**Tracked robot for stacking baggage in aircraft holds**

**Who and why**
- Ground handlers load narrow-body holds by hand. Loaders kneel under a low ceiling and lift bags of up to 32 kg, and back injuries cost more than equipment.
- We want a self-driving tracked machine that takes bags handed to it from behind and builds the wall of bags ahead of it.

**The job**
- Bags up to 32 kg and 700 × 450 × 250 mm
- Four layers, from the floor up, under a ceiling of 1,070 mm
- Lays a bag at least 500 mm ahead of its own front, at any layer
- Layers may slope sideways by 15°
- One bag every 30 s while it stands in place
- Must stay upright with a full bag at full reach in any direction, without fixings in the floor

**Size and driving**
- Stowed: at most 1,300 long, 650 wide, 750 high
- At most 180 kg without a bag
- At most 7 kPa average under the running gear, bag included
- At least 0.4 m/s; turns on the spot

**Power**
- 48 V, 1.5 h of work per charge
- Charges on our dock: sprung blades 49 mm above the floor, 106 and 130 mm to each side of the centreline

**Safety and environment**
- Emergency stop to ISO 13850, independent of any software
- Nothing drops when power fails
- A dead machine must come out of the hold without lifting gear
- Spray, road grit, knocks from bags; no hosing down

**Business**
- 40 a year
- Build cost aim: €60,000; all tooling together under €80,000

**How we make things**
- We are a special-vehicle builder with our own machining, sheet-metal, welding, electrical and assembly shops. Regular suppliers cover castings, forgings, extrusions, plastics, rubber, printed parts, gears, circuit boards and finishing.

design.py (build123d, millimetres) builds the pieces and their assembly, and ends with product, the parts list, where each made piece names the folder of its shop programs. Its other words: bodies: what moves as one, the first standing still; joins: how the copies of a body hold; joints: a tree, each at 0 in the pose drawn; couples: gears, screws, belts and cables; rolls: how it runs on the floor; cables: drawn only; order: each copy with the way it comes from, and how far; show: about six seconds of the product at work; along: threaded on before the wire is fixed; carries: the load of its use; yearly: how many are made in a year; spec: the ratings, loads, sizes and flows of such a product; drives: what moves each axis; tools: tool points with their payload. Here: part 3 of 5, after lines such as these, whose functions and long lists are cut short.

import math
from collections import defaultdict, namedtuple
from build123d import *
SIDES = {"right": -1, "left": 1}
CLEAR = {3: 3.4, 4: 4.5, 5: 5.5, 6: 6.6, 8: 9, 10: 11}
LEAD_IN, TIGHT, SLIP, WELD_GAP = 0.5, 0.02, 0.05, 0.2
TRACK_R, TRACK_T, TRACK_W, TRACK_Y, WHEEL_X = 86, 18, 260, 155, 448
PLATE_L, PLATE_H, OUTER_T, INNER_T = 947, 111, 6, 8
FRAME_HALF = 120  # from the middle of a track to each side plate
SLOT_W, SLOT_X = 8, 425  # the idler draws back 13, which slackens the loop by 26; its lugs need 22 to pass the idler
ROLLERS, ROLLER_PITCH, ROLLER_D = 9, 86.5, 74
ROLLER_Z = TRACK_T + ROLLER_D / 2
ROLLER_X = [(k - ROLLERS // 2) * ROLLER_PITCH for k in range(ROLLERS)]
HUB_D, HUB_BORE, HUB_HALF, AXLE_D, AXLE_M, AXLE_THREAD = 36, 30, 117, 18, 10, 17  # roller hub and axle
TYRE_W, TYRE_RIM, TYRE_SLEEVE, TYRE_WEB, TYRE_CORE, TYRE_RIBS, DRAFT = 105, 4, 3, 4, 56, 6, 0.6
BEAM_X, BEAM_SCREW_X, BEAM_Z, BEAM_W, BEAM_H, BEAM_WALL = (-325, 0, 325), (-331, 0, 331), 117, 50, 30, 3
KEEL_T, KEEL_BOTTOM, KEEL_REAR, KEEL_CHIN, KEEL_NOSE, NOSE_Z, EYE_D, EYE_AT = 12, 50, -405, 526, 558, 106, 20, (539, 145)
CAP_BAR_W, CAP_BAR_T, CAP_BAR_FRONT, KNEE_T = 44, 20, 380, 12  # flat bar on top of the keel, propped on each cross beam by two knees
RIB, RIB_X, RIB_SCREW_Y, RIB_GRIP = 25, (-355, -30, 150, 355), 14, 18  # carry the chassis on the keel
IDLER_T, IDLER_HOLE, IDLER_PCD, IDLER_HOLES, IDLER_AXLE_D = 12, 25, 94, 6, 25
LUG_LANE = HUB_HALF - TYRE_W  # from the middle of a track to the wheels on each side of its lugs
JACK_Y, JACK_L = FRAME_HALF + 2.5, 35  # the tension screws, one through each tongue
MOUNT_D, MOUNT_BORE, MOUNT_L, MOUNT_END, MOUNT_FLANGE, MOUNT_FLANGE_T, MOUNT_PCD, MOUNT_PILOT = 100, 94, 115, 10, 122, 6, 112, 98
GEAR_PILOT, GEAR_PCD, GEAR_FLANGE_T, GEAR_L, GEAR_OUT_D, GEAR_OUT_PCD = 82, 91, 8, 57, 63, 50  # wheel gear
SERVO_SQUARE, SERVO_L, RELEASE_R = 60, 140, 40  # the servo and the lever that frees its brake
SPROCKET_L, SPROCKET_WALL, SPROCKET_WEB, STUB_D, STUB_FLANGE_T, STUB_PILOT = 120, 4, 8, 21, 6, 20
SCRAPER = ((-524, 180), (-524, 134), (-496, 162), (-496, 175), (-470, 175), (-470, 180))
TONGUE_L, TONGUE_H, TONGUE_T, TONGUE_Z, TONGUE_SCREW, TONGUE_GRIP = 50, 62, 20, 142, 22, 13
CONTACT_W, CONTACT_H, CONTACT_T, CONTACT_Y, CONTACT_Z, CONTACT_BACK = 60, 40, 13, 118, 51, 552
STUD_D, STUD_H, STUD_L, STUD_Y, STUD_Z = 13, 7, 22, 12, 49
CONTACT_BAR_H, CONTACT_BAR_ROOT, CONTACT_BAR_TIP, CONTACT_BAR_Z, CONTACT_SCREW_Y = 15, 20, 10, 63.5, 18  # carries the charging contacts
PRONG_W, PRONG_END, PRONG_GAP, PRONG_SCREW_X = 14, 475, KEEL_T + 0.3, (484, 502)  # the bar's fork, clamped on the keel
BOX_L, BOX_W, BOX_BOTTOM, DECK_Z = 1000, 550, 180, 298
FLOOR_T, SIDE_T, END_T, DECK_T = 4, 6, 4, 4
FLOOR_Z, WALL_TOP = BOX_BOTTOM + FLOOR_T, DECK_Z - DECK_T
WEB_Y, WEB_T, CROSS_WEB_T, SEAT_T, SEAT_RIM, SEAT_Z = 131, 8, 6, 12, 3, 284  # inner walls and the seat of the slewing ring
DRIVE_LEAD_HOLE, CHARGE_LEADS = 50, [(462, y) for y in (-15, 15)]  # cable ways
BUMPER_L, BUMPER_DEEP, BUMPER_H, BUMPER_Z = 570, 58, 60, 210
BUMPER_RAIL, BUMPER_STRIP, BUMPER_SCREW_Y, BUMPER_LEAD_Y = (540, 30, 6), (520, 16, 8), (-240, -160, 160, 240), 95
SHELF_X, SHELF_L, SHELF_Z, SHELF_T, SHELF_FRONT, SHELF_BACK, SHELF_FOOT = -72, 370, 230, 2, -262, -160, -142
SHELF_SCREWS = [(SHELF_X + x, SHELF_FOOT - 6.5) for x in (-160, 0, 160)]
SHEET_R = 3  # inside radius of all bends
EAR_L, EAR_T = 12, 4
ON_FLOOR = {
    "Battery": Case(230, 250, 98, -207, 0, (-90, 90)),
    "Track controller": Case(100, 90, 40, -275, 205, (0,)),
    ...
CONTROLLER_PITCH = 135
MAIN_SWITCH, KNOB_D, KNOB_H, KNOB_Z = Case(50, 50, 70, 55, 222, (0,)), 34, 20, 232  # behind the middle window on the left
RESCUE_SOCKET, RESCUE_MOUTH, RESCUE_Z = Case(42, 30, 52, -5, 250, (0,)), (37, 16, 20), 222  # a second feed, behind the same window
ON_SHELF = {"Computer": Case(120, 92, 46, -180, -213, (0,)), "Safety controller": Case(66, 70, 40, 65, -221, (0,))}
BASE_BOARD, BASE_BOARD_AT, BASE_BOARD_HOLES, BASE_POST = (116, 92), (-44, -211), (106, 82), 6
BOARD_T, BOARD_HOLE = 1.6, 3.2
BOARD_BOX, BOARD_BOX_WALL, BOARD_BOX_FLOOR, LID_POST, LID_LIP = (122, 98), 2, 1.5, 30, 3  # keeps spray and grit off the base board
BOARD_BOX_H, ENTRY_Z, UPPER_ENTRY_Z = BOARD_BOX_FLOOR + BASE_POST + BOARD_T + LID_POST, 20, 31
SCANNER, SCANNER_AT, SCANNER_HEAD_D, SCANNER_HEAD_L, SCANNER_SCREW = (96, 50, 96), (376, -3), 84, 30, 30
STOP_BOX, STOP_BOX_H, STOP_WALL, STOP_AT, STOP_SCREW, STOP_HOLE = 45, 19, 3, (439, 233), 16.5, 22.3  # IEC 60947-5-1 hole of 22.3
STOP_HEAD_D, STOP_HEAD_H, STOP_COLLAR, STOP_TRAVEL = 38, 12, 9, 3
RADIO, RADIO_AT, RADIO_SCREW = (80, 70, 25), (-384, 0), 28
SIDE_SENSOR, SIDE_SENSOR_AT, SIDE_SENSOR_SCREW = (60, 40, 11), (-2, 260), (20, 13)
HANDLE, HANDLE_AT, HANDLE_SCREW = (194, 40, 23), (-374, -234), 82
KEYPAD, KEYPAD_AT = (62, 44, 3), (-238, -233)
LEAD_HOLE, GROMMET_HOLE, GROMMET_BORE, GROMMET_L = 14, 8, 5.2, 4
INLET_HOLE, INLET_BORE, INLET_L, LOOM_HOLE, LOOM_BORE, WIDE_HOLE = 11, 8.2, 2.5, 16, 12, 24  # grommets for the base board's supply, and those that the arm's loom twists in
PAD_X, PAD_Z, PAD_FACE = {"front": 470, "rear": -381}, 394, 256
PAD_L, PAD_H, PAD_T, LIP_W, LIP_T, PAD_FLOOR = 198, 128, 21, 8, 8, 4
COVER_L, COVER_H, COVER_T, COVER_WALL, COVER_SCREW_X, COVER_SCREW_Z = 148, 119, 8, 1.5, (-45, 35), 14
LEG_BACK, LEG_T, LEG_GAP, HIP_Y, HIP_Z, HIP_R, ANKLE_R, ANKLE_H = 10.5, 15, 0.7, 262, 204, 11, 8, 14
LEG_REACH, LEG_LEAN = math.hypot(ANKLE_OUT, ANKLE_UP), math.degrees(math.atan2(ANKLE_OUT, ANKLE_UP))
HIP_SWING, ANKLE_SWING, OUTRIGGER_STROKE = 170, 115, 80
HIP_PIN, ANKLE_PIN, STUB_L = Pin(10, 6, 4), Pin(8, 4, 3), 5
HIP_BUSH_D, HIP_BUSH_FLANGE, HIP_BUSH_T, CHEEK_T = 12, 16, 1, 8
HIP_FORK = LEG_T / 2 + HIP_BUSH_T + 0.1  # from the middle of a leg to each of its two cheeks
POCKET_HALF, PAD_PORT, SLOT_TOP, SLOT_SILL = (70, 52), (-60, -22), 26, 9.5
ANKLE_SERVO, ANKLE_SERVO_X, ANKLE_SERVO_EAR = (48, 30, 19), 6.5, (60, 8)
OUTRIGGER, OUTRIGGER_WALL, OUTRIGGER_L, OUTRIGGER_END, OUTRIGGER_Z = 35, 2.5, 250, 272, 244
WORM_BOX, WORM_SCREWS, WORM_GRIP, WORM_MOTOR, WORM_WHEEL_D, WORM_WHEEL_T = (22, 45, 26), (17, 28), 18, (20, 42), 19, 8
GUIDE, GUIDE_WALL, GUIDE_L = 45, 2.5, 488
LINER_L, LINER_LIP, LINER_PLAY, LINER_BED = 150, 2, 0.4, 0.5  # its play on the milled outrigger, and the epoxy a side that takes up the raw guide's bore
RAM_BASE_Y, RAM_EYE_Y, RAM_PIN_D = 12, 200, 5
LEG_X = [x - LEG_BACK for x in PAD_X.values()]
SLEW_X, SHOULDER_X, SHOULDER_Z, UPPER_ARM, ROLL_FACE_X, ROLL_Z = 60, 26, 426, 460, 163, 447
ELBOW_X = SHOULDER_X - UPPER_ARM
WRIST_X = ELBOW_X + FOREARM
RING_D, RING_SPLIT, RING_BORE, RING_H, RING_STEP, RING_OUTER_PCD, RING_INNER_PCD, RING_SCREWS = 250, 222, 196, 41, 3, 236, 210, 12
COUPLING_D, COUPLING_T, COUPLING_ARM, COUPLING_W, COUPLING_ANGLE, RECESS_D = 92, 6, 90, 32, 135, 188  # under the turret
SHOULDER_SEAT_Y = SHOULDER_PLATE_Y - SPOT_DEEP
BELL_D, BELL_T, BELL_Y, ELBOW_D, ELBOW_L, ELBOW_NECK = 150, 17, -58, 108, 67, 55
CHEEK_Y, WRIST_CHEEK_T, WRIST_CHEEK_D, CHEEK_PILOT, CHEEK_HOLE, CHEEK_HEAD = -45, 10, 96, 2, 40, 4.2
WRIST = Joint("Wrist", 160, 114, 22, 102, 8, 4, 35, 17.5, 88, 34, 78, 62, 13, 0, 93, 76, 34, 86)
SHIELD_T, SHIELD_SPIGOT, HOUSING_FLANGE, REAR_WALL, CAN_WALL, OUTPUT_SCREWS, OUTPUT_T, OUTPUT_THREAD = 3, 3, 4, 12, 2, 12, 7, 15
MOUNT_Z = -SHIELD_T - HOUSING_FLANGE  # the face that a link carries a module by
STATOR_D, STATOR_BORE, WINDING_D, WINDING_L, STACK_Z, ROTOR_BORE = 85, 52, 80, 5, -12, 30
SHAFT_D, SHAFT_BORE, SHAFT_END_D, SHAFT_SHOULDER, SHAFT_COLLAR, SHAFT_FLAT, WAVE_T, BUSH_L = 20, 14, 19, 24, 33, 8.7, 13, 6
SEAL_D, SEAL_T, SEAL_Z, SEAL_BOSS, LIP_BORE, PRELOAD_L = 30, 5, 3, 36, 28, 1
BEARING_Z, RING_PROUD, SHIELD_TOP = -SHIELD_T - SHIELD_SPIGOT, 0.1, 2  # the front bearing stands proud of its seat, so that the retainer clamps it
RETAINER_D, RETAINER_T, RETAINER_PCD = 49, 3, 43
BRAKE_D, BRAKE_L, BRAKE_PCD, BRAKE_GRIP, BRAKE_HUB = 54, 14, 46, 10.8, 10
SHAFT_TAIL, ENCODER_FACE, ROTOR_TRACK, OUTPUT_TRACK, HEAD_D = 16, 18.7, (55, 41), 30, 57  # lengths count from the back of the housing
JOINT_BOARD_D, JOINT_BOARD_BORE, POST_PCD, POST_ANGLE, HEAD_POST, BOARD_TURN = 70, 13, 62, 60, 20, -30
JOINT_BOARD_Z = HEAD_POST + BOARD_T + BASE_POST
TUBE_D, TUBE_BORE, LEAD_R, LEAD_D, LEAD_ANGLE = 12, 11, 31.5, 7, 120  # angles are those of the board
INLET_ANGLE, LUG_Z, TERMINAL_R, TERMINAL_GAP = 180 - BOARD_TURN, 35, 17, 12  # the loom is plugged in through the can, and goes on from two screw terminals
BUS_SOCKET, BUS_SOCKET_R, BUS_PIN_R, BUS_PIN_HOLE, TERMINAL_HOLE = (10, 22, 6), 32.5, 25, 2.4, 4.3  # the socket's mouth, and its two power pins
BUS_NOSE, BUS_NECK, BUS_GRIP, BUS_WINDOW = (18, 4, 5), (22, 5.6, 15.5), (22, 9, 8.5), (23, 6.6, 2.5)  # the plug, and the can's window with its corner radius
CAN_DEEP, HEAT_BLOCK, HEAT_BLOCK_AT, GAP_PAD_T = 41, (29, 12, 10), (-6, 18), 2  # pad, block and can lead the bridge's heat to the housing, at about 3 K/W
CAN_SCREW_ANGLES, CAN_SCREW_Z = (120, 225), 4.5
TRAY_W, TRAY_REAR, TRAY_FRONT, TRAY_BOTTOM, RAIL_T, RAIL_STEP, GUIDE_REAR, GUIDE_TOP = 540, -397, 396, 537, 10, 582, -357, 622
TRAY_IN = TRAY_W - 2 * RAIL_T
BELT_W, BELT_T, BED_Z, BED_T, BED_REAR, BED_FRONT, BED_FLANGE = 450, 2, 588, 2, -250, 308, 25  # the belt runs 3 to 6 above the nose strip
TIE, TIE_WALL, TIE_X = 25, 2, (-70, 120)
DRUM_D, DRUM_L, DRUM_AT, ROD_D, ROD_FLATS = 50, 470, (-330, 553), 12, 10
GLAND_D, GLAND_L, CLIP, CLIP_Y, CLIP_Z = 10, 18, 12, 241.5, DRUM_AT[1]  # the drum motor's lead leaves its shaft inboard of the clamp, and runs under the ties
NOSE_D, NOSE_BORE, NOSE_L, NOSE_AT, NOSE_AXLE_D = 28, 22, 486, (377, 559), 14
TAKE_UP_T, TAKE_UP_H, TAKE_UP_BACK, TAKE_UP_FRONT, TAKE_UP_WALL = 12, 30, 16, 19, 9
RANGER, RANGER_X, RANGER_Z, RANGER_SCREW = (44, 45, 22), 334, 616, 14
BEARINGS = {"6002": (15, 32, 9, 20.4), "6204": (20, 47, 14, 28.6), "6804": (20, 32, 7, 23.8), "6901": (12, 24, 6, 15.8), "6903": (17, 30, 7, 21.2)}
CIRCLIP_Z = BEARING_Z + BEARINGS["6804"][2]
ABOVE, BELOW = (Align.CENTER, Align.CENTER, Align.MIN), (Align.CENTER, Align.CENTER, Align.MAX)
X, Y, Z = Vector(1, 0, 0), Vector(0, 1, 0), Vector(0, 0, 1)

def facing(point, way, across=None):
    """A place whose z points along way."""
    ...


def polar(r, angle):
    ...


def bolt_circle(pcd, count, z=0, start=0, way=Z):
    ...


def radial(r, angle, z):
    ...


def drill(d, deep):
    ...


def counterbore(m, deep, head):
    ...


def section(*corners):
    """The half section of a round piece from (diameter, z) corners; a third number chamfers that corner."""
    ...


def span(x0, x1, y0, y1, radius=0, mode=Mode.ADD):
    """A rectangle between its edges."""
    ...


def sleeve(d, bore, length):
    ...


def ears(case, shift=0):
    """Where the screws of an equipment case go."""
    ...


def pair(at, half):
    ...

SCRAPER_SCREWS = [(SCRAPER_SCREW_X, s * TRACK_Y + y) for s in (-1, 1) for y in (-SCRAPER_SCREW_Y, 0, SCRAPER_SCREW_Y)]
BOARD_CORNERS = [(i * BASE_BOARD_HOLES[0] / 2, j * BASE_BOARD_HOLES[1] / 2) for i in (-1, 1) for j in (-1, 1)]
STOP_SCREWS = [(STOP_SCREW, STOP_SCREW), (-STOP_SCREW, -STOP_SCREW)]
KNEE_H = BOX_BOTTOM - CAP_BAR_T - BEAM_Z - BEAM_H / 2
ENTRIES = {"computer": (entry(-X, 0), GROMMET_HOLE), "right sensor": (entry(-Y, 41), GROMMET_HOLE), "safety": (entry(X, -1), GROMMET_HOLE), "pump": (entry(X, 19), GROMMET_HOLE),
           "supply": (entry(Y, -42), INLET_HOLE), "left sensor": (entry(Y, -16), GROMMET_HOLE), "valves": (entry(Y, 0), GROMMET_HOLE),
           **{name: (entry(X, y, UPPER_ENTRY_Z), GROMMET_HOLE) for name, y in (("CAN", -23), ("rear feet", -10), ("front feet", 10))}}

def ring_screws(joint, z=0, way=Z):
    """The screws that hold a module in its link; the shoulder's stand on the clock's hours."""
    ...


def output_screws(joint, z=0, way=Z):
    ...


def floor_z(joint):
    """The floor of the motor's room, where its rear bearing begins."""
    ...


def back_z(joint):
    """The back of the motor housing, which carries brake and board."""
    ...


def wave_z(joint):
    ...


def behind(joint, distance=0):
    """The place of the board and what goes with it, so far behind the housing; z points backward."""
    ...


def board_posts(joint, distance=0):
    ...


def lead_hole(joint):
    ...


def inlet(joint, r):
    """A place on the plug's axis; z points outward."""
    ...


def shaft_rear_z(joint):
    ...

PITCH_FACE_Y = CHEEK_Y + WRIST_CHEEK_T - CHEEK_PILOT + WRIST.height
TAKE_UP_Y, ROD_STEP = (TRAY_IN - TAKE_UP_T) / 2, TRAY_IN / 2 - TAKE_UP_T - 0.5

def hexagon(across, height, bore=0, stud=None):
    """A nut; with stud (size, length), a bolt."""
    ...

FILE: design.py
def make_track_drive():
    """Servo motor with a 60 mm face, brake and encoder, on a planetary wheel gear; z = 0 is its flange."""
    with BuildPart() as drive:
        with BuildSketch(Plane.XY.offset(-10)):
            RectangleRounded(SERVO_SQUARE, SERVO_SQUARE, 10)
        extrude(amount=10 - SERVO_L)
        revolve(section((0, -10), (GEAR_PILOT, -10, 1), (GEAR_PILOT, 0), (MOUNT_D, 0), (MOUNT_D, GEAR_FLANGE_T), (80, GEAR_FLANGE_T), (80, GEAR_L - 6, 1),
                        (GEAR_OUT_D + 0.2, GEAR_L - 6), (GEAR_OUT_D + 0.2, GEAR_L - 20), (0, GEAR_L - 20)), Axis.Z)
        with Locations((0, -RELEASE_R / 2, -SERVO_L)):
            Box(12, RELEASE_R, 4, align=ABOVE)
        with Locations(*bolt_circle(GEAR_PCD, 6, GEAR_FLANGE_T)):
            drill(CLEAR[5], GEAR_FLANGE_T)
    return drive.part


def make_track_drive_output():
    with BuildPart() as flange:
        Cylinder(GEAR_OUT_D / 2, 19.8, align=BELOW)
        with Locations(*bolt_circle(GEAR_OUT_PCD, 6)):
            drill(6, 14)
    return flange.part


def make_case(case, round_body=False):
    """A piece of equipment on two ears."""
    with BuildPart() as unit:
        if round_body:
            revolve(section((0, 0), (case.l, 0), (case.l, case.h, 6), (0, case.h)), Axis.Z)
        else:
            Box(case.l, case.w, case.h, align=ABOVE)
            fillet(unit.edges().filter_by(Axis.Z), 3)
        with Locations(*[(0, y) for y in case.ears]):
            Box(case.l + 2 * EAR_L, 16, EAR_T, align=ABOVE)
        with Locations(*[(x - case.x, y - case.y, EAR_T) for x, y in ears(case)]):
            drill(CLEAR[4], EAR_T)
    return unit.part


KNOB = facing((0, MAIN_SWITCH.w / 2, KNOB_Z - FLOOR_Z), Y, X)


def make_main_switch():
    with BuildPart() as switch:
        add(make_case(MAIN_SWITCH))
        with Locations(KNOB):
            drill(10.1, 12)
    return switch.part


def make_main_switch_knob():
    with BuildPart() as knob:
        revolve(section((0, -11.9), (10, -11.9), (10, 0.2), (KNOB_D, 0.2), (KNOB_D, 5, 1), (0, 5)), Axis.Z)
        with Locations((0, 0, 5)):
            Box(9, KNOB_D - 4, KNOB_H - 5, align=ABOVE)
    return knob.part


def make_rescue_socket():
    with BuildPart() as socket:
        add(make_case(RESCUE_SOCKET))
        with Locations(facing((0, RESCUE_SOCKET.w / 2, RESCUE_Z - FLOOR_Z), Y, X)):
            Box(*RESCUE_MOUTH, align=BELOW, mode=Mode.SUBTRACT)
    return socket.part


def tapped_from_below(half, m=4, deep=8, y=0):
    with Locations(*[facing((x, y, 0), -Z) for x in (-half, half)]):
        drill(m, deep)


def make_scanner():
    """Lies on its side, with its optics head toward the left."""
    length, thick, high = SCANNER
    with BuildPart() as scanner:
        Box(*SCANNER, align=ABOVE)
        fillet(scanner.edges().filter_by(Axis.Y), 7)
        fillet(scanner.faces().sort_by(Axis.Y)[0].edges(), 3)
        with Locations(facing((0, thick / 2, high / 2 + 2), Y)):
            Cone(SCANNER_HEAD_D / 2 - 6, SCANNER_HEAD_D / 2 - 1, SCANNER_HEAD_L - 7, align=ABOVE)
            with Locations((0, 0, SCANNER_HEAD_L - 7)):
                Cylinder(SCANNER_HEAD_D / 2, 7, align=ABOVE)
        with Locations((length / 2, 2, 18)):
            Box(2, 30, 18, mode=Mode.SUBTRACT)
        with Locations(*[(x, 6, high) for x in (-SCANNER_SCREW, SCANNER_SCREW)]):
            drill(12, 2)
        tapped_from_below(SCANNER_SCREW)
    return scanner.part


def make_radio():
    with BuildPart() as radio:
        Box(*RADIO, align=ABOVE)
        tapped_from_below(RADIO_SCREW)
    return radio.part


def make_side_sensor():
    with BuildPart() as sensor:
        Box(*SIDE_SENSOR, align=ABOVE)
        tapped_from_below(SIDE_SENSOR_SCREW[0], y=SIDE_SENSOR_SCREW[1])
    return sensor.part


def make_slab(size):
    with BuildPart() as slab:
        Box(*size, align=ABOVE)
    return slab.part


def make_stop_switch():
    with BuildPart() as switch:
        revolve(section((0, -36), (22, -36, 1), (22, 0), (29, 0), (29, STOP_COLLAR, 1), (14.2, STOP_COLLAR), (14.2, 3), (18.2, 3), (18.2, -STOP_TRAVEL - 1), (0, -STOP_TRAVEL - 1)), Axis.Z)
    return switch.part


def make_stop_button():
    under = STOP_COLLAR + STOP_TRAVEL
    with BuildPart() as button:
        revolve(section((0, -0.5), (18, -0.5), (18, 3), (14, 3), (14, under), (STOP_HEAD_D, under, 1), (STOP_HEAD_D, under + STOP_HEAD_H, 1.5), (0, under + STOP_HEAD_H)), Axis.Z)
    return button.part


def make_ram():
    """z = 0 is its rear eye; the rod runs out toward +z. A collar centres its nose in the outrigger."""
    nose, collar = RAM_EYE_Y - RAM_BASE_Y - 10, OUTRIGGER - 2 * OUTRIGGER_WALL - 0.6
    stop = nose - 8
    with BuildPart() as ram:
        revolve(section((0, 8), (26, 8, 1), (26, stop), (collar, stop, 1), (collar, nose, 1), (12.2, nose), (12.2, stop), (16.2, stop), (16.2, stop - OUTRIGGER_STROKE - 6), (0, stop - OUTRIGGER_STROKE - 6)), Axis.Z)
        with Locations((0, 0, 1)):
            Box(12, OUTRIGGER, 16)
        with Locations(facing((0, OUTRIGGER / 2, 0), Y)):
            drill(RAM_PIN_D + SLIP, OUTRIGGER)
    return ram.part


def make_ram_rod():
    """z = 0 is its eye, which spans the outrigger's bore so that the pin is sheared, not bent."""
    tail, wide = -24 - OUTRIGGER_STROKE, OUTRIGGER - 2 * OUTRIGGER_WALL - 2
    with BuildPart() as rod:
        revolve(section((0, 7), (12, 7, 1), (12, tail + 6), (16, tail + 6), (16, tail), (0, tail)), Axis.Z)
        Box(14, wide, 14)
        with Locations(facing((0, wide / 2, 0), Y)):
            drill(RAM_PIN_D + SLIP, wide)
    return rod.part


def make_glide_liner():
    """Its lip stops on the mouth of the guide tube, at z = 0. It is bedded there in epoxy, on a mandrel that lines it up, after the chassis is welded."""
    outside, bore = GUIDE - 2 * (GUIDE_WALL + LINER_BED), OUTRIGGER + LINER_PLAY
    with BuildPart() as liner:
        Box(outside, outside, LINER_L - LINER_LIP, align=BELOW)
        with BuildSketch():
            span(-outside / 2, outside / 2, -GUIDE / 2, outside / 2)
        extrude(amount=LINER_LIP)
        Box(bore, bore, 2 * LINER_L, mode=Mode.SUBTRACT)
    return liner.part

def make_hip_bush():
    """z = 0 is the underside of its flange."""
    bore = HIP_PIN.d + TIGHT
    with BuildPart() as bush:
        revolve(section((bore, -CHEEK_T), (HIP_BUSH_D, -CHEEK_T, 0.3), (HIP_BUSH_D, 0), (HIP_BUSH_FLANGE, 0), (HIP_BUSH_FLANGE, HIP_BUSH_T), (bore, HIP_BUSH_T, 0.3)), Axis.Z)
    return bush.part


def make_hip_gearmotor():
    """x is its output's axis, y up and z outboard. Either side lies on a cheek; the motor stands beside the outrigger."""
    (wide, long, high), (d, length) = WORM_BOX, WORM_MOTOR
    with BuildPart() as motor:
        with Locations((0, high / 2 - HIP_R, HIP_R - long / 2)):
            Box(wide, high, long)
        with Locations(facing((0, high - HIP_R, HIP_R - d / 2 - 5), Y)):
            Cylinder(d / 2 - 0.5, length, align=ABOVE)
        with Locations(facing((wide / 2, 0, 0), X)):
            drill(HIP_PIN.d + 0.1, wide)
        with Locations(facing((0, 0, 0), X)):
            Cylinder(WORM_WHEEL_D / 2 + 0.1, WORM_WHEEL_T + 0.2, mode=Mode.SUBTRACT)
        with Locations(*[facing((s * wide / 2, 0, -z), s * X) for s in (-1, 1) for z in WORM_SCREWS]):
            counterbore(4, wide, wide - WORM_GRIP)
    return motor.part


def servo_output(pin, length):
    """z = 0 is the face that its stub leaves."""
    with BuildPart() as shaft:
        add(hexagon(pin.hexagon, STUB_L + 0.5))
        Cylinder(pin.d / 2, length, align=BELOW)
    return shaft.part


def make_hip_output():
    with BuildPart() as shaft:
        add(servo_output(HIP_PIN, WORM_BOX[0]))
        with Locations((0, 0, -WORM_BOX[0] / 2)):
            Cylinder(WORM_WHEEL_D / 2, WORM_WHEEL_T)
    return shaft.part


def make_ankle_servo():
    """The origin is where its output leaves it, toward -x."""
    length, wide, thick = ANKLE_SERVO
    seat = PAD_T - ANKLE_H
    with BuildPart() as servo:
        Box(*ANKLE_SERVO, align=(Align.MIN, Align.CENTER, Align.CENTER))
        with Locations((length, 0, seat)):
            Box(ANKLE_SERVO_EAR[0] - length + 5, wide - 4, thick / 2 - seat, align=(Align.MIN, Align.CENTER, Align.MIN))
        with Locations(*[(ANKLE_SERVO_EAR[0], s * ANKLE_SERVO_EAR[1], thick / 2) for s in (-1, 1)]):
            drill(CLEAR[3], thick)
        with Locations(facing((0, 0, 0), -X)):
            drill(ANKLE_PIN.d + 0.1, 10)
    return servo.part


def make_grommet(hole=GROMMET_HOLE, length=GROMMET_L, bore=GROMMET_BORE):
    with BuildPart() as grommet:
        revolve(section((bore, -length), (hole + 0.2, -length, LEAD_IN), (hole + 0.2, 0), (hole + 4, 0), (hole + 4, 1.5, LEAD_IN), (bore, 1.5, LEAD_IN)), Axis.Z)
    return grommet.part


def make_cable_clip():
    """z = 0 is its sticky foot; the cable runs along x."""
    reach = BED_Z - BED_T - TIE - CLIP_Z
    with BuildPart() as clip:
        Box(CLIP, CLIP, reach + CLIP / 3, align=BELOW)
        with Locations(facing((CLIP / 2, 0, -reach), X)):
            drill(GROMMET_BORE, CLIP)
    return clip.part


def make_vacuum_elbow():
    """An M5 push-in elbow for 4 mm hose."""
    with BuildPart() as elbow:
        Cylinder(2.5, PAD_FLOOR - 0.5, align=BELOW)
        Cylinder(4.5, 12, align=ABOVE)
        with Locations(facing((0, 0, 7), -X)):
            Cylinder(4, 14, align=ABOVE)
            Cylinder(2.1, 14, align=ABOVE, mode=Mode.SUBTRACT)
        with Locations((0, 0, 8)):
            drill(2.4, 12)
    return elbow.part


def make_slewing_ring_outer():
    with BuildPart() as ring:
        revolve(section((RING_SPLIT, 0), (RING_D, 0), (RING_D, RING_H - RING_STEP, 1), (RING_SPLIT, RING_H - RING_STEP)), Axis.Z)
        with Locations(*bolt_circle(RING_OUTER_PCD, RING_SCREWS, RING_H - RING_STEP)):
            counterbore(6, RING_H, 8)
    return ring.part


def make_slewing_ring_inner():
    with BuildPart() as ring:
        revolve(section((RING_BORE, RING_STEP), (RING_SPLIT - 0.1, RING_STEP), (RING_SPLIT - 0.1, RING_H, LEAD_IN), (RING_BORE, RING_H)), Axis.Z)
        with Locations(*bolt_circle(RING_INNER_PCD, RING_SCREWS, RING_H, 180 / RING_SCREWS)):
            drill(6, 15)
    return ring.part


def make_flexspline(joint):
    """The hat-shaped flexspline with the outer ring of the crossed roller bearing."""
    top = wave_z(joint) + WAVE_T
    with BuildPart() as hat:
        revolve(section((joint.cup, 0), (joint.ring_d, 0), (joint.ring_d, joint.ring_h, LEAD_IN), (joint.out_d + 0.2, joint.ring_h), (joint.out_d + 0.2, 3),
                        (joint.cup + 1.6, 3), (joint.cup + 1.6, top), (joint.cup, top)), Axis.Z)
        with Locations(*ring_screws(joint, joint.ring_h)):
            counterbore(joint.m, joint.ring_h, joint.ring_h - joint.grip)
    return hat.part


def make_reducer_output(joint):
    """The circular spline with the bearing's inner ring and the output flange."""
    with BuildPart() as output:
        revolve(section((joint.cup + 1.8, 3.2), (joint.out_d, 3.2), (joint.out_d, joint.height, LEAD_IN), (TUBE_D + SLIP, joint.height), (TUBE_D + SLIP, joint.height - OUTPUT_T),
                        (joint.cup + 1.8, joint.height - OUTPUT_T)), Axis.Z)
        with Locations(*output_screws(joint, joint.height)):
            drill(joint.m, OUTPUT_THREAD)
    return output.part


def d_bore(length):
    """Fits the ends of a rotor shaft."""
    with BuildSketch() as bore:
        Circle(SHAFT_END_D / 2)
        span(SHAFT_FLAT, SHAFT_END_D, -SHAFT_END_D, SHAFT_END_D, mode=Mode.SUBTRACT)
    extrude(bore.sketch, length, mode=Mode.SUBTRACT)


def make_wave_generator(joint):
    with BuildPart() as cam:
        Cylinder(joint.cup / 2 - 0.1, WAVE_T, align=ABOVE)
        d_bore(WAVE_T)
    return cam.part


def make_stator(joint):
    """z = 0 is the front of its stack."""
    back = -joint.stack
    with BuildPart() as stator:
        revolve(section((STATOR_BORE, WINDING_L), (WINDING_D, WINDING_L, 2), (WINDING_D, 0), (STATOR_D, 0), (STATOR_D, back), (WINDING_D, back),
                        (WINDING_D, back - WINDING_L, 2), (STATOR_BORE, back - WINDING_L)), Axis.Z)
    return stator.part


def make_rotor(joint):
    return sleeve(STATOR_BORE - 1, ROTOR_BORE, joint.stack + 2)


def make_brake():
    """Spring-applied; z = 0 is its mounting face."""
    with BuildPart() as brake:
        revolve(section((27, 0), (BRAKE_D, 0), (BRAKE_D, BRAKE_L, 1), (27, BRAKE_L), (27, 5.4), (41, 5.4), (41, 1.6), (27, 1.6)), Axis.Z)
        with Locations(*bolt_circle(BRAKE_PCD, 3, BRAKE_L)):
            drill(CLEAR[3], BRAKE_L)
            drill(6, BRAKE_L - BRAKE_GRIP)
    return brake.part


def make_brake_disc():
    with BuildPart() as disc:
        revolve(section((0, 1), (26, 1), (26, 2), (40, 2), (40, 5), (26, 5), (26, BRAKE_HUB), (0, BRAKE_HUB)), Axis.Z)
        d_bore(BRAKE_L)
    return disc.part


def make_rotor_encoder_ring():
    """z = 0 is the back of the housing. Its track of fine poles, whose field dies away within 2 mm, lies 5.5 outside the output's."""
    (outside, inside), web = ROTOR_TRACK, BRAKE_L + 0.5
    with BuildPart() as ring:
        revolve(section((SHAFT_END_D, BRAKE_HUB), (26, BRAKE_HUB), (26, web), (outside, web), (outside, ENCODER_FACE), (inside, ENCODER_FACE), (inside, SHAFT_TAIL),
                        (SHAFT_END_D, SHAFT_TAIL)), Axis.Z)
    return ring.part


def make_encoder_head():
    """Has one sensor over each ring, and plugs into the underside of the joint board."""
    with BuildPart() as head:
        with BuildSketch():
            Circle(HEAD_D / 2)
            with PolarLocations(POST_PCD / 2, 3, POST_ANGLE):
                with Locations((-2, 0)):
                    SlotOverall(11, 7)
                Circle(BOARD_HOLE / 2, mode=Mode.SUBTRACT)
            Circle(JOINT_BOARD_BORE / 2, mode=Mode.SUBTRACT)
        extrude(amount=BOARD_T)
        with Locations((sum(ROTOR_TRACK) / 4, 0), (2 - OUTPUT_TRACK / 2, 0)):
            Box(5, 5, 0.9, align=BELOW)
    return head.part


def make_bus_socket():
    """z = 0 lies on the board, and x runs out from the board's middle."""
    with BuildPart() as socket:
        with Locations((BUS_SOCKET_R, 0)):
            Box(*BUS_SOCKET, align=(Align.MAX, Align.CENTER, Align.MIN))
        with Locations(facing((BUS_SOCKET_R, 0, BUS_SOCKET[2] / 2), X, Y)):
            Box(BUS_NOSE[0] - TIGHT, BUS_NOSE[1] - TIGHT, BUS_NOSE[2], align=BELOW, mode=Mode.SUBTRACT)
        with Locations((BUS_PIN_R, 0)), GridLocations(0, TERMINAL_GAP, 1, 2):
            Cylinder(BUS_PIN_HOLE / 2 - 0.1, 2 * BOARD_T, align=BELOW)
    return socket.part


def make_bus_plug():
    """z = 0 lies on the socket's mouth."""
    with BuildPart() as plug:
        Box(*BUS_NOSE, align=BELOW)
        for (wide, high, long), z in ((BUS_NECK, 0), (BUS_GRIP, BUS_NECK[2])):
            with BuildSketch(Plane.XY.offset(z)):
                RectangleRounded(wide, high, 2)
            extrude(amount=long)
    return plug.part


def make_drum_motor():
    """The fixed shaft with the motor and gear on it."""
    end = TRAY_IN / 2 - 0.5
    with BuildPart() as motor:
        Cylinder(ROD_D / 2, 2 * end)
        Cylinder(DRUM_D / 2 - 3, DRUM_L - 20.4)
        with Locations(facing((0, 0, -CLIP_Y), X)):
            Cylinder(GLAND_D / 2, GLAND_L, align=ABOVE)
        with Locations(*[(i * ROD_FLATS, 0, k * (ROD_STEP + TAKE_UP_T)) for i in (-1, 1) for k in (-1, 1)]):
            Box(ROD_FLATS, ROD_D, 2 * TAKE_UP_T, mode=Mode.SUBTRACT)
    return motor.part


def make_drum_shell():
    half = DRUM_L / 2
    with BuildPart() as shell:
        revolve(section((ROD_D + 0.1, half), (DRUM_D, half, 1), (DRUM_D, -half, 1), (ROD_D + 0.1, -half), (ROD_D + 0.1, 10 - half), (DRUM_D - 4, 10 - half),
                        (DRUM_D - 4, half - 10), (ROD_D + 0.1, half - 10)), Axis.Z)
    return shell.part


def loop_round(wheels, extra):
    """The outline of a band round circles (x, z, r) that are listed clockwise."""
    ways = []
    for (x0, z0, r0), (x1, z1, r1) in zip(wheels, wheels[1:] + wheels[:1]):
        ways.append(math.degrees(math.atan2(z1 - z0, x1 - x0) + math.acos((r0 - r1) / math.hypot(x1 - x0, z1 - z0))))
    on = lambda k, angle: Vector(wheels[k][:2]) + Vector(polar(wheels[k][2] + extra, angle))
    with BuildSketch() as band:
        with BuildLine():
            for k, angle in enumerate(ways):
                CenterArc(wheels[k][:2], wheels[k][2] + extra, angle, (ways[k - 1] - angle) % 360)
                Line(on(k, angle), on((k + 1) % len(wheels), angle))
        make_face()
    return band.sketch


def make_belt():
    r = SHEET_R + BED_T
    wheels = [(*DRUM_AT, DRUM_D / 2), (BED_REAR + r, BED_Z - r, r + SLIP), (BED_FRONT - r, BED_Z - r, r + SLIP), (*NOSE_AT, NOSE_D / 2)]
    with BuildPart() as belt:
        with BuildSketch(Plane.XZ):
            add(loop_round(wheels, BELT_T))
            add(loop_round(wheels, 0), mode=Mode.SUBTRACT)
        extrude(amount=BELT_W / 2, both=True)
    return belt.part


def make_range_sensor():
    """The origin is the inner top edge of the guide that its foot is screwed to."""
    length, wide, high = RANGER
    with BuildPart() as sensor:
        with Locations((0, -wide / 2, RANGER_Z - GUIDE_TOP)):
            Box(*RANGER, align=ABOVE)
        with Locations((0, RAIL_T / 2, 0)):
            Box(length, RAIL_T, EAR_T, align=ABOVE)
        with Locations(*[(x, y, EAR_T) for x, y in pair((0, RAIL_T / 2), RANGER_SCREW)]):
            drill(CLEAR[3], EAR_T)
    return sensor.part


# ---------------------------------------------------------------- putting it together
# Every screw goes in with medium thread locker, except in plastics; those of the reducers are grade 12.9.
# Glue on a round metal seat is retaining compound, which lets go when warmed.

PLACES, BODIES, JOINS = defaultdict(list), defaultdict(list), []
JOINTS, COUPLES, DRIVES = [], [], []
HERE, FLIP = Location(), Rot(180, 0, 0)


def numbers(vector):
    return [round(c, 4) + 0 for c in Vector(vector)]


def at(place, *point):
    return (place * Pos(*point)).position


def along(place, way=Z):
    return at(place, *way) - place.position


def upright(x=0, y=0, z=0):
    """The place of a plate that is drawn as seen from the right."""
    return facing((x, y, z), -Y, X)


def outward(side, x, y, z):
    """z points out to that side, y up."""
    return facing((x, side * y, z), side * Y, -side * X)


def over(z, points):
    return [Pos(x, y, z) for x, y in points]


def under(z, points):
    return [Pos(x, y, z) * FLIP for x, y in points]


def in_bore(bore, hole, z):
    """Where a grommet's flange lies inside a tube, at a hole toward +x."""
    return facing((math.sqrt(bore**2 - (hole + 4)**2) / 2, 0, z), -X)


class Bench:
    """A sub-assembly. It notes where each copy lies, what it moves with, and in which order the copies go together."""

    def __init__(self, name, body, frame=HERE):
        self.name, self.body, self.frame, self.steps = name, body, frame, []

    def copy(self, piece, place=HERE, body=None):
        PLACES[piece].append(self.frame * place)
        BODIES[body or self.body].append(f"{piece}-{len(PLACES[piece])}")
        return BODIES[body or self.body][-1]

    def step(self, copies, *moves):
        """The moves lead from the copies' place outward."""
        moves = [numbers(along(self.frame, move)) for move in moves]
        way = {"path": moves} if len(moves) > 1 else {"from": numbers(Vector(moves[0]).normalized()), "travel": round(Vector(moves[0]).length)} if moves else {}
        self.steps.append({"put": copies, **way})

    def put(self, piece, place=HERE, *moves, body=None, **joins):
        copy = self.copy(piece, place, body)
        self.step([copy], *moves)
        for how, others in joins.items():
            JOINS.extend([copy, other, how] for other in ([others] if isinstance(others, str) else others))
        return copy

    def screws(self, piece, places, travel=60, body=None):
        """Screws, nuts or pins side by side, which come along their own axes."""
        copies = [self.copy(piece, place, body) for place in places]
        self.step(copies, along(places[0]) * travel)
        return copies

    def unit(self, moves, *parts):
        """The parts of one bought unit, each as (piece, place, body)."""
        copies = [self.copy(*part) for part in parts]
        self.step(copies, *(moves if isinstance(moves, list) else [moves]))
        return copies

    def bearing(self, number, place, move, inner_body, outer_body):
        return self.unit(move, (f"Inner ring {number}", place, inner_body), (f"Outer ring {number}", place, outer_body))

    def grommet(self, place, wall, piece="Grommet", body=None):
        self.put(piece, place, 20 * along(place), body=body, press=wall)

    def mount(self, other, *moves):
        self.steps.append({"group": other.name, "steps": other.steps})
        self.step(["@" + other.name], *moves)


def press(*pairs):
    JOINS.extend([*pair, "press"] for pair in pairs)


def hinge(name, on, moves, point, axis, **more):
    JOINTS.append({"name": name, "type": "hinge", "on": on, "moves": moves, "at": numbers(point), "axis": numbers(axis), **more})


def drive(joint, by, rated, peak, speed, brake=True):
    DRIVES.append({"joint": joint, "by": by, "rated": rated, "peak": peak, "speed": speed, "brake": brake})


def run_on_belt(body, wheel, driver, drum, belt):
    COUPLES.append({"follows": body, "drive": driver, "between": [wheel, drum], "belt": belt})


def on_bearings(bench, tube, axle_piece, number, half, fixed, washer=None):
    """Puts two bearings and a standing axle into a roller's tube, and a spacer outside each inner ring."""
    wide = BEARINGS[number][2]
    first = bench.bearing(number, Pos(0, 0, -half), -30 * Z, fixed, bench.body)
    axle = bench.put(axle_piece, HERE, (2 * half + 40) * Z, body=fixed)
    second = bench.bearing(number, Pos(0, 0, half - wide), 40 * Z, fixed, bench.body)
    press((first[0], axle), (second[0], axle), (first[1], tube), (second[1], tube))
    for end, spacer in ((HERE, None), (FLIP, washer)):
        bench.put(spacer or f"Spacer {number}", end * Pos(0, 0, half), 30 * along(end), body=fixed)


def fix_case(bench, piece, case, z, screw, shift=0):
    bench.put(piece, Pos(case.x + shift, case.y, z), 130 * Z)
    bench.screws(screw, over(z + EAR_T, ears(case, shift)), 120)


def weld_undercarriage(robot):
    keel = robot.put("Keel", upright())
    cap = robot.put("Keel cap", Pos(0, 0, BOX_BOTTOM), 30 * Z, weld=keel)
    beams = [robot.put("Cross beam", upright(x, 0, BEAM_Z), 320 * Y, weld=keel) for x in BEAM_X]
    for side in SIDES.values():
        for x, beam in zip(BEAM_X, beams):
            robot.put("Keel knee", upright(x, side * (KEEL_T + KNEE_T) / 2, BOX_BOTTOM - CAP_BAR_T - KNEE_H / 2), side * 280 * Y, weld=[cap, beam])
        robot.put("Inner plate", upright(0, side * (TRACK_Y - FRAME_HALF - INNER_T / 2) - INNER_T / 2, TRACK_R), side * 280 * Y, weld=beams)
        for x, beam in zip(BEAM_SCREW_X, beams):
            robot.put("Beam plug", facing((x, side * (TRACK_Y + FRAME_HALF), BEAM_Z), side * X, side * Y), side * 40 * Y, weld=beam)


def build_track(robot, hand, side):
    name, out = f"{hand} track", side * Y
    rear = outward(side, -WHEEL_X, TRACK_Y - FRAME_HALF, TRACK_R)
    gear, drum = rear * Pos(0, 0, MOUNT_L), rear * Pos(0, 0, MOUNT_L + GEAR_L)
    robot.put("Motor mount", rear, 260 * out)
    robot.screws("Screw M5x12", [rear * p for p in bolt_circle(MOUNT_PCD, 4, MOUNT_FLANGE_T, 45)], 130)
    motor = robot.unit(280 * out, ("Track drive", gear), ("Track drive output", drum, name))
    robot.screws("Screw M5x16", [gear * p for p in bolt_circle(GEAR_PCD, 6, GEAR_FLANGE_T)], 80)
    wheels = []
    for k, x in enumerate(ROLLER_X, 1):
        roller = Bench(f"{hand} roller {k}", f"{hand} roller {k}", outward(side, x, TRACK_Y, ROLLER_Z))
        hub, wheel = roller.put("Roller hub"), "Front roller wheel" if k == ROLLERS else "Roller wheel"
        tyres = [roller.put(wheel, Pos(0, 0, s * (HUB_HALF - TYRE_W / 2)), s * 120 * Z, press=hub) for s in (-1, 1)]
        on_bearings(roller, hub, "Roller axle", "6002", HUB_HALF, "base", "Axle washer")
        robot.mount(roller, 280 * out)
        wheels.append((roller.body, tyres[0], roller.frame.position))
    idler = Bench(f"{hand} idler", f"{hand} idler", outward(side, WHEEL_X, TRACK_Y, TRACK_R))
    hub = idler.put("Idler hub")
    rims = [idler.put(piece, end * Pos(0, 0, face), 130 * along(end), glue=hub)
            for piece, face in (("Inner idler wheel", LUG_LANE + IDLER_T), ("Idler wheel", HUB_HALF)) for end in (FLIP, HERE)]
    on_bearings(idler, hub, "Idler axle", "6204", HUB_HALF, "base")
    idler.screws(f"Set screw M5x{JACK_L}", [facing((side * (WHEEL_X - SLOT_X - JACK_L), 0, s * JACK_Y), -side * X) for s in (-1, 1)], body="base")
    robot.mount(idler, 280 * out)
    wheels.append((idler.body, rims[-1], idler.frame.position))

    # The sprocket is laid in the loop, on its lugs. With the idler drawn back, both go on from the side, and then the idler is run out
    sprocket = robot.put("Sprocket", drum, 200 * out, body=name)
    cord, track = (robot.copy(piece, Pos(0, side * TRACK_Y, TRACK_R)) for piece in ("Track cord", "Track"))
    robot.steps += [{"put": [copy], "in_place": "wound"} for copy in (cord, track)]
    JOINS.append([track, cord, "overmould"])
    stub = robot.put("Stub shaft", drum * Pos(0, 0, SPROCKET_WEB), 80 * out, body=name)
    robot.screws("Screw M6x25", [drum * p for p in bolt_circle(GEAR_OUT_PCD, 6, SPROCKET_WEB + STUB_FLANGE_T)], 100, name)
    face = TRACK_Y + FRAME_HALF + OUTER_T
    rings = robot.bearing("6903", outward(side, -WHEEL_X, face - BEARINGS["6903"][2], TRACK_R), 20 * out, name, "base")
    press((rings[0], stub))
    hinge(name, "base", name, rear.position, Y)
    drive(name, motor, 60, 170, 360)
    for body, wheel, centre in wheels:
        hinge(body, "base", body, centre, Y)
        run_on_belt(body, wheel, name, sprocket, track)

    robot.put("Outer plate", upright(0, side * (face - OUTER_T / 2) - OUTER_T / 2, TRACK_R), 40 * out, glue=rings[1])
    robot.screws("Low head screw M10x20", [outward(side, x, face, z) for xs, z in ((ROLLER_X, ROLLER_Z), (BEAM_SCREW_X, BEAM_Z)) for x in xs])


def fit_nose(robot):
    tongue = facing((KEEL_NOSE, 0, TONGUE_Z), X, Y)
    robot.put("Tow tongue", tongue, 30 * X)
    robot.screws("Screw M6x25", [tongue * Pos(0, s * TONGUE_SCREW, TONGUE_GRIP) for s in (-1, 1)], 80)
    contacts = Bench("contacts", "base")
    contacts.put("Contact bar", Pos(CONTACT_BACK, 0, CONTACT_BAR_Z))
    for side in SIDES.values():
        block = facing((CONTACT_BACK, side * CONTACT_Y, CONTACT_Z), X, Y)
        studs = pair((0, STUD_Z - CONTACT_Z), STUD_Y)
        contacts.put("Contact block", block, 30 * X)
        contacts.screws("Screw M3x16", [block * p for p in under(-CONTACT_BAR_TIP, pair((0, CONTACT_BAR_Z - CONTACT_Z), CONTACT_SCREW_Y))])
        contacts.screws("Contact stud", [block * p for p in over(CONTACT_T, studs)])
        contacts.screws("Nut M6", [block * p for p in under(0, studs)])
    robot.mount(contacts, 120 * X)
    robot.screws("Button screw M6x40", [upright(x, -PRONG_GAP / 2 - PRONG_W, CONTACT_BAR_Z) for x in PRONG_SCREW_X], 80)


def build_chassis():
    box = Bench("chassis", "base")
    floor = box.put("Floor", Pos(0, 0, FLOOR_Z))
    webs = [box.put("Long web", upright(0, s * (WEB_Y + WEB_T / 2)), 30 * Z, weld=floor) for s in SIDES.values()]
    cross = [box.put("Cross web", facing((SLEW_X + s * (WEB_Y - CROSS_WEB_T / 2), 0, 0), X, Y), 130 * Z, weld=[floor, *webs]) for s in (-1, 1)]
    for x in RIB_X:
        box.put("Floor rib", Pos(x, 0, FLOOR_Z), 130 * Z, weld=[floor, *webs])
    box.put("Slew seat", Pos(SLEW_X, 0, SEAT_Z), 40 * Z, weld=webs + cross)
    for x in LEG_X:
        box.put("Guide tube", upright(x, 0, OUTRIGGER_Z), 540 * Y, weld=webs)
    ends = [box.put("End wall", facing((s * BOX_L / 2, 0, 0), s * X, s * Y), s * 30 * X, weld=[floor, *webs]) for s in (-1, 1)]
    for side in SIDES.values():
        box.put("Side wall", upright(0, side * (BOX_W - SIDE_T) / 2), side * 30 * Y, weld=[floor, *ends])
    for place in over(FLOOR_Z, CHARGE_LEADS):
        box.grommet(place, floor)
    box.grommet(Pos(-WHEEL_X, 0, FLOOR_Z), floor, "Floor grommet")
    for s, wall in zip((-1, 1), ends):
        box.grommet(facing((s * (BOX_L / 2 - END_T), s * BUMPER_LEAD_Y, BUMPER_Z), -s * X), wall)
    for side in SIDES.values():
        box.put("Track scraper", Pos(0, side * TRACK_Y, 0), -30 * Z)
        sensor = outward(side, SIDE_SENSOR_AT[0], BOX_W / 2, SIDE_SENSOR_AT[1])
        box.put("Side sensor", sensor, side * 30 * Y)
        box.screws("Screw M4x12", [sensor * p for p in under(-SIDE_T, pair((0, SIDE_SENSOR_SCREW[1]), SIDE_SENSOR_SCREW[0]))], 30)
    box.screws("Countersunk screw M4x10", under(SCRAPER[4][1], SCRAPER_SCREWS))
    for end, s in (("rear", -1), ("front", 1)):
        bumper = Bench(f"{end} bumper", "base", facing((s * BOX_L / 2, 0, BUMPER_Z), s * X, s * Y))
        rail = bumper.put("Bumper rail")
        bumper.put("Bumper switch", Pos(0, 0, BUMPER_RAIL[2]), 20 * Z, glue=rail)
        bumper.put("Bumper", HERE, 30 * Z, glue=rail)
        box.mount(bumper, s * 30 * X)
        box.screws("Screw M5x10", [bumper.frame * p for p in under(-END_T, [(y, 0) for y in BUMPER_SCREW_Y])], 150)
    return box


BOX_AT = Pos(*BASE_BOARD_AT, SHELF_Z)


def fit_equipment(robot):
    for piece, case in ON_FLOOR.items():
        fix_case(robot, piece, case, FLOOR_Z, "Screw M4x8")
    fix_case(robot, "Track controller", ON_FLOOR["Track controller"], FLOOR_Z, "Screw M4x8", CONTROLLER_PITCH)
    main = Pos(MAIN_SWITCH.x, MAIN_SWITCH.y, FLOOR_Z)
    switch, knob = robot.unit(130 * Z, ("Main switch", main), ("Main switch knob", main * KNOB, "main switch"))
    robot.screws("Screw M4x8", over(FLOOR_Z + EAR_T, ears(MAIN_SWITCH)), 120)
    hinge("main switch", "base", "main switch", (main * KNOB).position, Y, range=[0, 180], holds_by=[knob, switch])  # battery, off, rescue socket
    fix_case(robot, "Rescue socket", RESCUE_SOCKET, FLOOR_Z, "Screw M4x8")

    shelf = Bench("shelf", "base")
    shelf.put("Shelf", facing((SHELF_X, 0, 0), Z, Y))
    for piece, case in ON_SHELF.items():
        fix_case(shelf, piece, case, SHELF_Z, "Screw M4x10")
        shelf.screws("Nut M4", under(SHELF_Z - SHELF_T, ears(case)))
    box, board = Bench("board box", "base", BOX_AT), BOARD_BOX_FLOOR + BASE_POST
    tub = box.put("Board box")
    for place, hole in ENTRIES.values():
        box.grommet(place, tub, "Inlet grommet" if hole == INLET_HOLE else "Grommet")
    shelf.mount(box, 60 * Z)
    shelf.screws("Short standoff", [BOX_AT * p for p in over(BOARD_BOX_FLOOR, BOARD_CORNERS)])
    shelf.screws("Nut M3", [BOX_AT * p for p in under(-SHELF_T, BOARD_CORNERS)])
    shelf.put("Base board", BOX_AT * Pos(0, 0, board), 60 * Z)
    shelf.screws("Lid standoff", [BOX_AT * p for p in over(board + BOARD_T, BOARD_CORNERS)])
    shelf.put("Board lid", BOX_AT * Pos(0, 0, BOARD_BOX_H), 30 * Z)
    shelf.screws("Screw M3x6", [BOX_AT * p for p in over(BOARD_BOX_H + BOARD_BOX_WALL, BOARD_CORNERS)])
    robot.mount(shelf, 130 * Z)
    robot.screws("Screw M4x6", over(FLOOR_Z + SHELF_T, SHELF_SCREWS), 130)


def fix_on_deck(deck, piece, spot, half, screw):
    deck.put(piece, Pos(*spot), 30 * Z)
    deck.screws(screw, under(-DECK_T, pair(spot, half)))


def build_rear_deck():
    deck = Bench("rear deck", "base", Pos(0, 0, DECK_Z))
    plate = deck.put("Rear deck")
    fix_on_deck(deck, "Radio", RADIO_AT, RADIO_SCREW, "Screw M4x10")
    fix_on_deck(deck, "Rescue handle", HANDLE_AT, HANDLE_SCREW, "Screw M8x16")
    deck.put("Keypad", Pos(*KEYPAD_AT), 30 * Z, glue=plate)
    return deck


def build_front_deck():
    deck = Bench("front deck", "base", Pos(0, 0, DECK_Z))
    deck.put("Front deck")
    fix_on_deck(deck, "Scanner", SCANNER_AT, SCANNER_SCREW, "Screw M4x10")
    stop, top = Bench("stop", "base", deck.frame * Pos(*STOP_AT)), Pos(0, 0, STOP_BOX_H)
    stop.put("Stop box")
    switch, button = stop.unit(60 * Z, ("Stop switch", top), ("Stop button", top, "stop button"))
    stop.screws("Stop switch nut", under(STOP_BOX_H - STOP_WALL, [(0, 0)]))
    deck.mount(stop, 40 * Z)
    deck.screws("Tapping screw 2.9x13", [Pos(*STOP_AT) * p for p in under(-DECK_T, STOP_SCREWS)])
    JOINTS.append({"name": "stop button", "type": "slide", "on": "base", "moves": "stop button", "at": numbers(stop.frame.position), "axis": numbers(-Z),
                   "range": [0, STOP_TRAVEL], "holds_by": [button, switch]})
    return deck


FEET = [(f"{end} {hand}", hand, side, x) for end, x in PAD_X.items() for hand, side in SIDES.items()]


def feet(outrigger, hip, ankle=None):
    """Without an angle for the ankles, the pads are level."""
    joints = {"outrigger": outrigger, "hip": hip, "ankle": 270 - hip if ankle is None else ankle}
    return {f"{name} {joint}": value for name, *_ in FEET for joint, value in joints.items()}


def feet_at(height):
    """Outriggers and hips move together, so that the pads come straight down, with their ankles so high above the floor."""
    lean, last = math.acos((HIP_Z - height) / LEG_REACH), math.radians(180 - LEG_LEAN - HIP_SWING)
    return feet(OUTRIGGER_STROKE - LEG_REACH * (math.sin(lean) - math.sin(last)), 180 - LEG_LEAN - math.degrees(lean))


# Each foot goes down, with its valve venting, until its sole stands on a floor from 2 below the tracks to 8 above: the ram squeezes the lip through the leaning leg,
# and only then is the vacuum let in. The leg is a strut between two pins. At its greatest lean of 19.3 degrees the whole suction of 1.43 kN asks 500 N of the ram,
# and no torque of the hip, whose clutch gives way to the ram or to a knock before the worm is overloaded
FEET_DOWN = feet_at(ANKLE_H + LIP_T)

def fit_outrigger(robot, name, side, x):
    beam, hip, leg_x, out = f"{name} outrigger", f"{name} leg", x - LEG_BACK, side * Y
    guide, pivot = f"Guide tube-{LEG_X.index(leg_x) + 1}", Vector(leg_x, side * HIP_Y, HIP_Z)
    gear = pivot - X * (HIP_FORK + CHEEK_T)
    robot.put("Glide liner", outward(side, leg_x, GUIDE_L / 2, OUTRIGGER_Z), 200 * out, glue=guide)
    foot = Bench(beam, beam)
    tube = foot.put("Outrigger", outward(side, leg_x, OUTRIGGER_END, OUTRIGGER_Z))
    cheeks = {s: foot.put("Hip cheek", facing(pivot + X * s * (HIP_FORK + CHEEK_T / 2), side * X, out), -30 * Z, weld=tube) for s in (-1, 1)}
    for s, cheek in cheeks.items():
        foot.put("Hip bush", facing(pivot + X * s * HIP_FORK, -s * X), -s * (CHEEK_T + 0.1) * X, -30 * Z, press=cheek)
    ram = foot.unit(-210 * out, ("Ram", outward(side, leg_x, RAM_BASE_Y, OUTRIGGER_Z), "base"), ("Ram rod", outward(side, leg_x, RAM_EYE_Y, OUTRIGGER_Z)))
    foot.put("Dowel 5x35", Pos(leg_x, side * RAM_EYE_Y, OUTRIGGER_Z - OUTRIGGER / 2), 50 * Z, press=tube)
    leg = foot.put("Leg", facing(pivot, side * X, out), 40 * out, body=hip)
    pin = foot.put("Hip pin", facing(pivot, -X, out), -50 * X, body=hip)
    foot.put("Dowel 4x20", facing(pivot - 10 * out, out), 40 * out, body=hip, press=[leg, pin])
    motor = foot.unit(-30 * X, ("Hip gearmotor", outward(side, gear.X - WORM_BOX[0] / 2, HIP_Y, HIP_Z)), ("Hip output", facing(gear, X, out), hip))
    foot.screws("Screw M4x25", [facing(gear - X * WORM_GRIP - out * y, -X) for y in WORM_SCREWS])
    robot.mount(foot, 300 * out)
    robot.put("Dowel 5x45", Pos(leg_x, side * RAM_BASE_Y, OUTRIGGER_Z - GUIDE / 2), 80 * Z, press=guide)
    JOINTS.append({"name": beam, "type": "slide", "on": "base", "moves": beam, "at": [leg_x, side * RAM_EYE_Y, OUTRIGGER_Z], "axis": numbers(out), "range": [0, OUTRIGGER_STROKE]})
    hinge(f"{name} hip", beam, hip, pivot, -side * X, range=[0, HIP_SWING], after={beam: OUTRIGGER_STROKE})
    drive(beam, ram, 600, 1200, 10)
    drive(f"{name} hip", motor, 5, 8, 60)
    return leg


def fit_pad(robot, name, hand, side, x, leg):
    body, hip, out = f"{name} pad", f"{name} leg", side * Y
    face = outward(side, x, PAD_FACE + LIP_T, PAD_Z)
    ankle = face.position - X * LEG_BACK + out * ANKLE_H
    servo = facing(ankle + X * (LEG_BACK + ANKLE_SERVO_X), out, X)
    foot = Bench(body, body)
    plate = foot.put(f"{hand.title()} pad", face)
    foot.put("Pad lip", face, -20 * out, glue=plate)
    foot.screws("Vacuum elbow", [facing(face.position + Vector(PAD_PORT[0], side * PAD_FLOOR, PAD_PORT[1]), out, -Z)], 40)
    motor = foot.unit([(STUB_L + 1) * X, 40 * out], ("Ankle servo", servo), ("Servo output", facing(servo.position, -X, out), hip))
    foot.screws("Screw M3x8", [servo * Pos(ANKLE_SERVO_EAR[0], s * ANKLE_SERVO_EAR[1], ANKLE_SERVO[2] / 2) for s in (-1, 1)])
    foot.put(f"{hand.title()} pad cover", face * Pos(0, 0, PAD_T), 30 * out)
    foot.screws("Tapping screw 2.9x19", under(PAD_Z - PAD_H / 2, [(x + dx, face.position.Y + side * COVER_SCREW_Z) for dx in COVER_SCREW_X]))
    robot.mount(foot, 20 * Z, -5 * out, 130 * Z)
    for s in (-1, 1):
        robot.put("Ankle washer", facing(ankle + X * s * (LEG_T / 2), s * X), 40 * out, body=hip)
    pin = robot.put("Ankle pin", facing(ankle, X, out), -130 * X, body=hip)
    robot.put("Dowel 3x14", facing(ankle - 7 * out, out), 40 * out, body=hip, press=[leg, pin])
    hinge(f"{name} ankle", hip, body, ankle, -side * X, range=[0, ANKLE_SWING], after={f"{name} outrigger": OUTRIGGER_STROKE, f"{name} hip": 90})
    drive(f"{name} ankle", motor, 1.5, 4, 120)  # without power, its washers hold the lifted pad


def fit_joint(bench, name, joint, frame, on, moves, way, limits, speed, *path, turn=0, plug_way=(), **more):
    """Builds a joint module, screws it into its link and plugs it in. Gives the place of its output face."""
    module, rotor, size = Bench(f"{name} module", on, frame), f"{name} rotor", joint.name
    seat = floor_z(joint) - BEARINGS["6804"][2]
    back, output = Pos(0, 0, back_z(joint)) * FLIP, Rot(0, 0, turn)
    housing = module.put(f"{size} motor housing")
    module.put("Lead grommet", lead_hole(joint) * Pos(0, 0, -REAR_WALL), -30 * Z, press=housing)
    module.put("Wave spring", Pos(0, 0, seat - PRELOAD_L), 110 * Z)
    stator = module.put(f"{size} stator", Pos(0, 0, STACK_Z), 70 * Z, glue=housing)
    spindle = Bench(rotor, rotor, frame)
    shaft = spindle.put(f"{size} rotor shaft")
    spindle.put("Bearing retainer", Pos(0, 0, BEARING_Z), 70 * Z, body=on)
    front = spindle.bearing("6804", Pos(0, 0, BEARING_Z), 70 * Z, rotor, on)
    spindle.put("Circlip", Pos(0, 0, CIRCLIP_Z), 60 * Z, snap=shaft)
    shield = spindle.put(f"{size} end shield", HERE, 70 * Z, body=on)
    spindle.screws("Screw M3x12", bolt_circle(RETAINER_PCD, 3, SHIELD_TOP), body=on)
    spindle.put("Shaft seal", Pos(0, 0, SEAL_Z), 60 * Z, body=on, press=shield)
    magnets = spindle.put(f"{size} rotor", Pos(0, 0, STACK_Z - 1 - joint.stack), -130 * Z, glue=shaft)
    rear = spindle.bearing("6804", Pos(0, 0, seat), -40 * Z, rotor, on)
    spindle.put("Tube bush", Pos(0, 0, shaft_rear_z(joint)), -20 * Z, glue=shaft)
    module.mount(spindle, 140 * Z)
    _, spline, wave = module.unit(70 * Z, (f"{size} flexspline",), (f"{size} reducer output", output, moves), (f"{size} wave generator", Pos(0, 0, wave_z(joint)), rotor))
    _, disc = module.unit(-40 * Z, (f"{size} brake", back), (f"{size} brake disc", back, rotor))
    module.screws("Screw M3x16", [back * p for p in bolt_circle(BRAKE_PCD, 3, BRAKE_GRIP)])
    module.put("Rotor encoder ring", back, -20 * Z, body=rotor, glue=shaft)
    tube = module.put(f"{size} cable tube", Pos(0, 0, back_z(joint) - ENCODER_FACE), 190 * Z, body=moves, glue=spline)
    module.put("Output encoder ring", Pos(0, 0, back_z(joint) - ENCODER_FACE), -20 * Z, body=moves, glue=tube)
    module.screws("Long standoff", board_posts(joint))
    module.put("Encoder head", behind(joint, HEAD_POST), -20 * Z)
    module.screws("Short standoff", board_posts(joint, HEAD_POST + BOARD_T))
    card, top = Bench(f"{name} board", on, frame), behind(joint, JOINT_BOARD_Z + BOARD_T)
    board = card.put("Joint board", behind(joint, JOINT_BOARD_Z))
    socket = card.put("Bus socket", top * Rot(0, 0, INLET_ANGLE), -20 * Z, solder=board)
    module.mount(card, -20 * Z)
    module.screws("Screw M3x6", board_posts(joint, JOINT_BOARD_Z + BOARD_T))
    module.put("Gap pad", top * Pos(*HEAT_BLOCK_AT), -20 * Z, glue=board)
    lid = Bench(f"{name} can", on, frame)
    can = lid.put(f"{size} end can", Pos(0, 0, -joint.can_from))
    lid.put("Heat block", behind(joint, CAN_DEEP) * Pos(*HEAT_BLOCK_AT), 100 * Z, glue=can)
    module.mount(lid, -100 * Z)
    for angle in CAN_SCREW_ANGLES:
        module.screws("Button screw M3x6", [radial(joint.can_d / 2, angle, back_z(joint) + CAN_SCREW_Z)], 30)
    press((rear[0], shaft), (front[0], shaft), (front[1], shield))
    JOINS.extend([hub, shaft, "glue"] for hub in (wave, disc))
    bench.mount(module, *path)
    bench.screws(f"Screw M{joint.m}x{joint.screw_l}", [frame * p for p in ring_screws(joint, joint.grip)], 70, on)
    plug = frame * inlet(joint, BUS_SOCKET_R)
    bench.put("Bus plug", plug, 41 * along(plug), *plug_way, body=on, press=socket)

    hinge(name, on, moves, frame.position, way, range=limits, **more)
    hinge(rotor, on, rotor, frame.position, way)
    COUPLES.append({"follows": rotor, "drive": name, "ratio": joint.ratio + 1, "between": [wave, spline], "unit": True})
    drive(name, [stator, magnets], *JOINT_TORQUE[size], speed)
    return frame * output * Pos(0, 0, joint.height)


# N m. Rated: the reducer's limit on the mean torque of a cycle; peak: its repeated peak. For the second in which a bag leaves the nose at full reach,
# shoulder, elbow and wrist hold about 660, 400 and 170, which their motors give without overheating
JOINT_TORQUE = {"Shoulder": (585, 840), "Elbow": (280, 480), "Wrist": (140, 200)}
BRAKE_SLIP = {"Shoulder": 4.8, "Elbow": 2.8, "Wrist": 1.2}  # N m at the rotor: more than that load, less than the reducer's peak
SLEW = Pos(SLEW_X, 0, SEAT_Z - MOUNT_Z)
LIFT = facing((SHOULDER_X, SHOULDER_SEAT_Y - MOUNT_Z, SHOULDER_Z), Y, X)
BEND = facing((ELBOW_X, BELL_Y - MOUNT_Z, SHOULDER_Z), Y, X)
FORE = facing((ELBOW_X, 0, SHOULDER_Z), Y, X)
TILT = facing((WRIST_X, PITCH_FACE_Y, SHOULDER_Z), -Y, X)
CHEEK = facing((WRIST_X, CHEEK_Y, SHOULDER_Z), Y, X)
TWIST = facing((ROLL_FACE_X, 0, ROLL_Z), X, Z)


def fit_slewing_ring(robot):
    face = fit_joint(robot, "slew", WRIST, SLEW, "base", "turret", Z, [-170, 170], 45, 140 * Z, plug_way=[110 * Z],
                     after={**FEET_DOWN, "shoulder": 30, "elbow": 45})
    coupling = robot.put("Slew coupling", face * Rot(0, 0, COUPLING_ANGLE), 30 * Z, body="turret")
    robot.screws("Countersunk screw M4x12", [face * p for p in output_screws(WRIST, COUPLING_T)], body="turret")
    robot.grommet(face * Pos(0, 0, COUPLING_T), coupling, "Loom grommet", "turret")
    ring = Pos(SLEW_X, 0, SEAT_Z)
    robot.unit(60 * Z, ("Slewing ring outer", ring), ("Slewing ring inner", ring, "turret"))
    robot.screws("Screw M6x40", [ring * p for p in bolt_circle(RING_OUTER_PCD, RING_SCREWS, RING_H - RING_STEP - 8)])
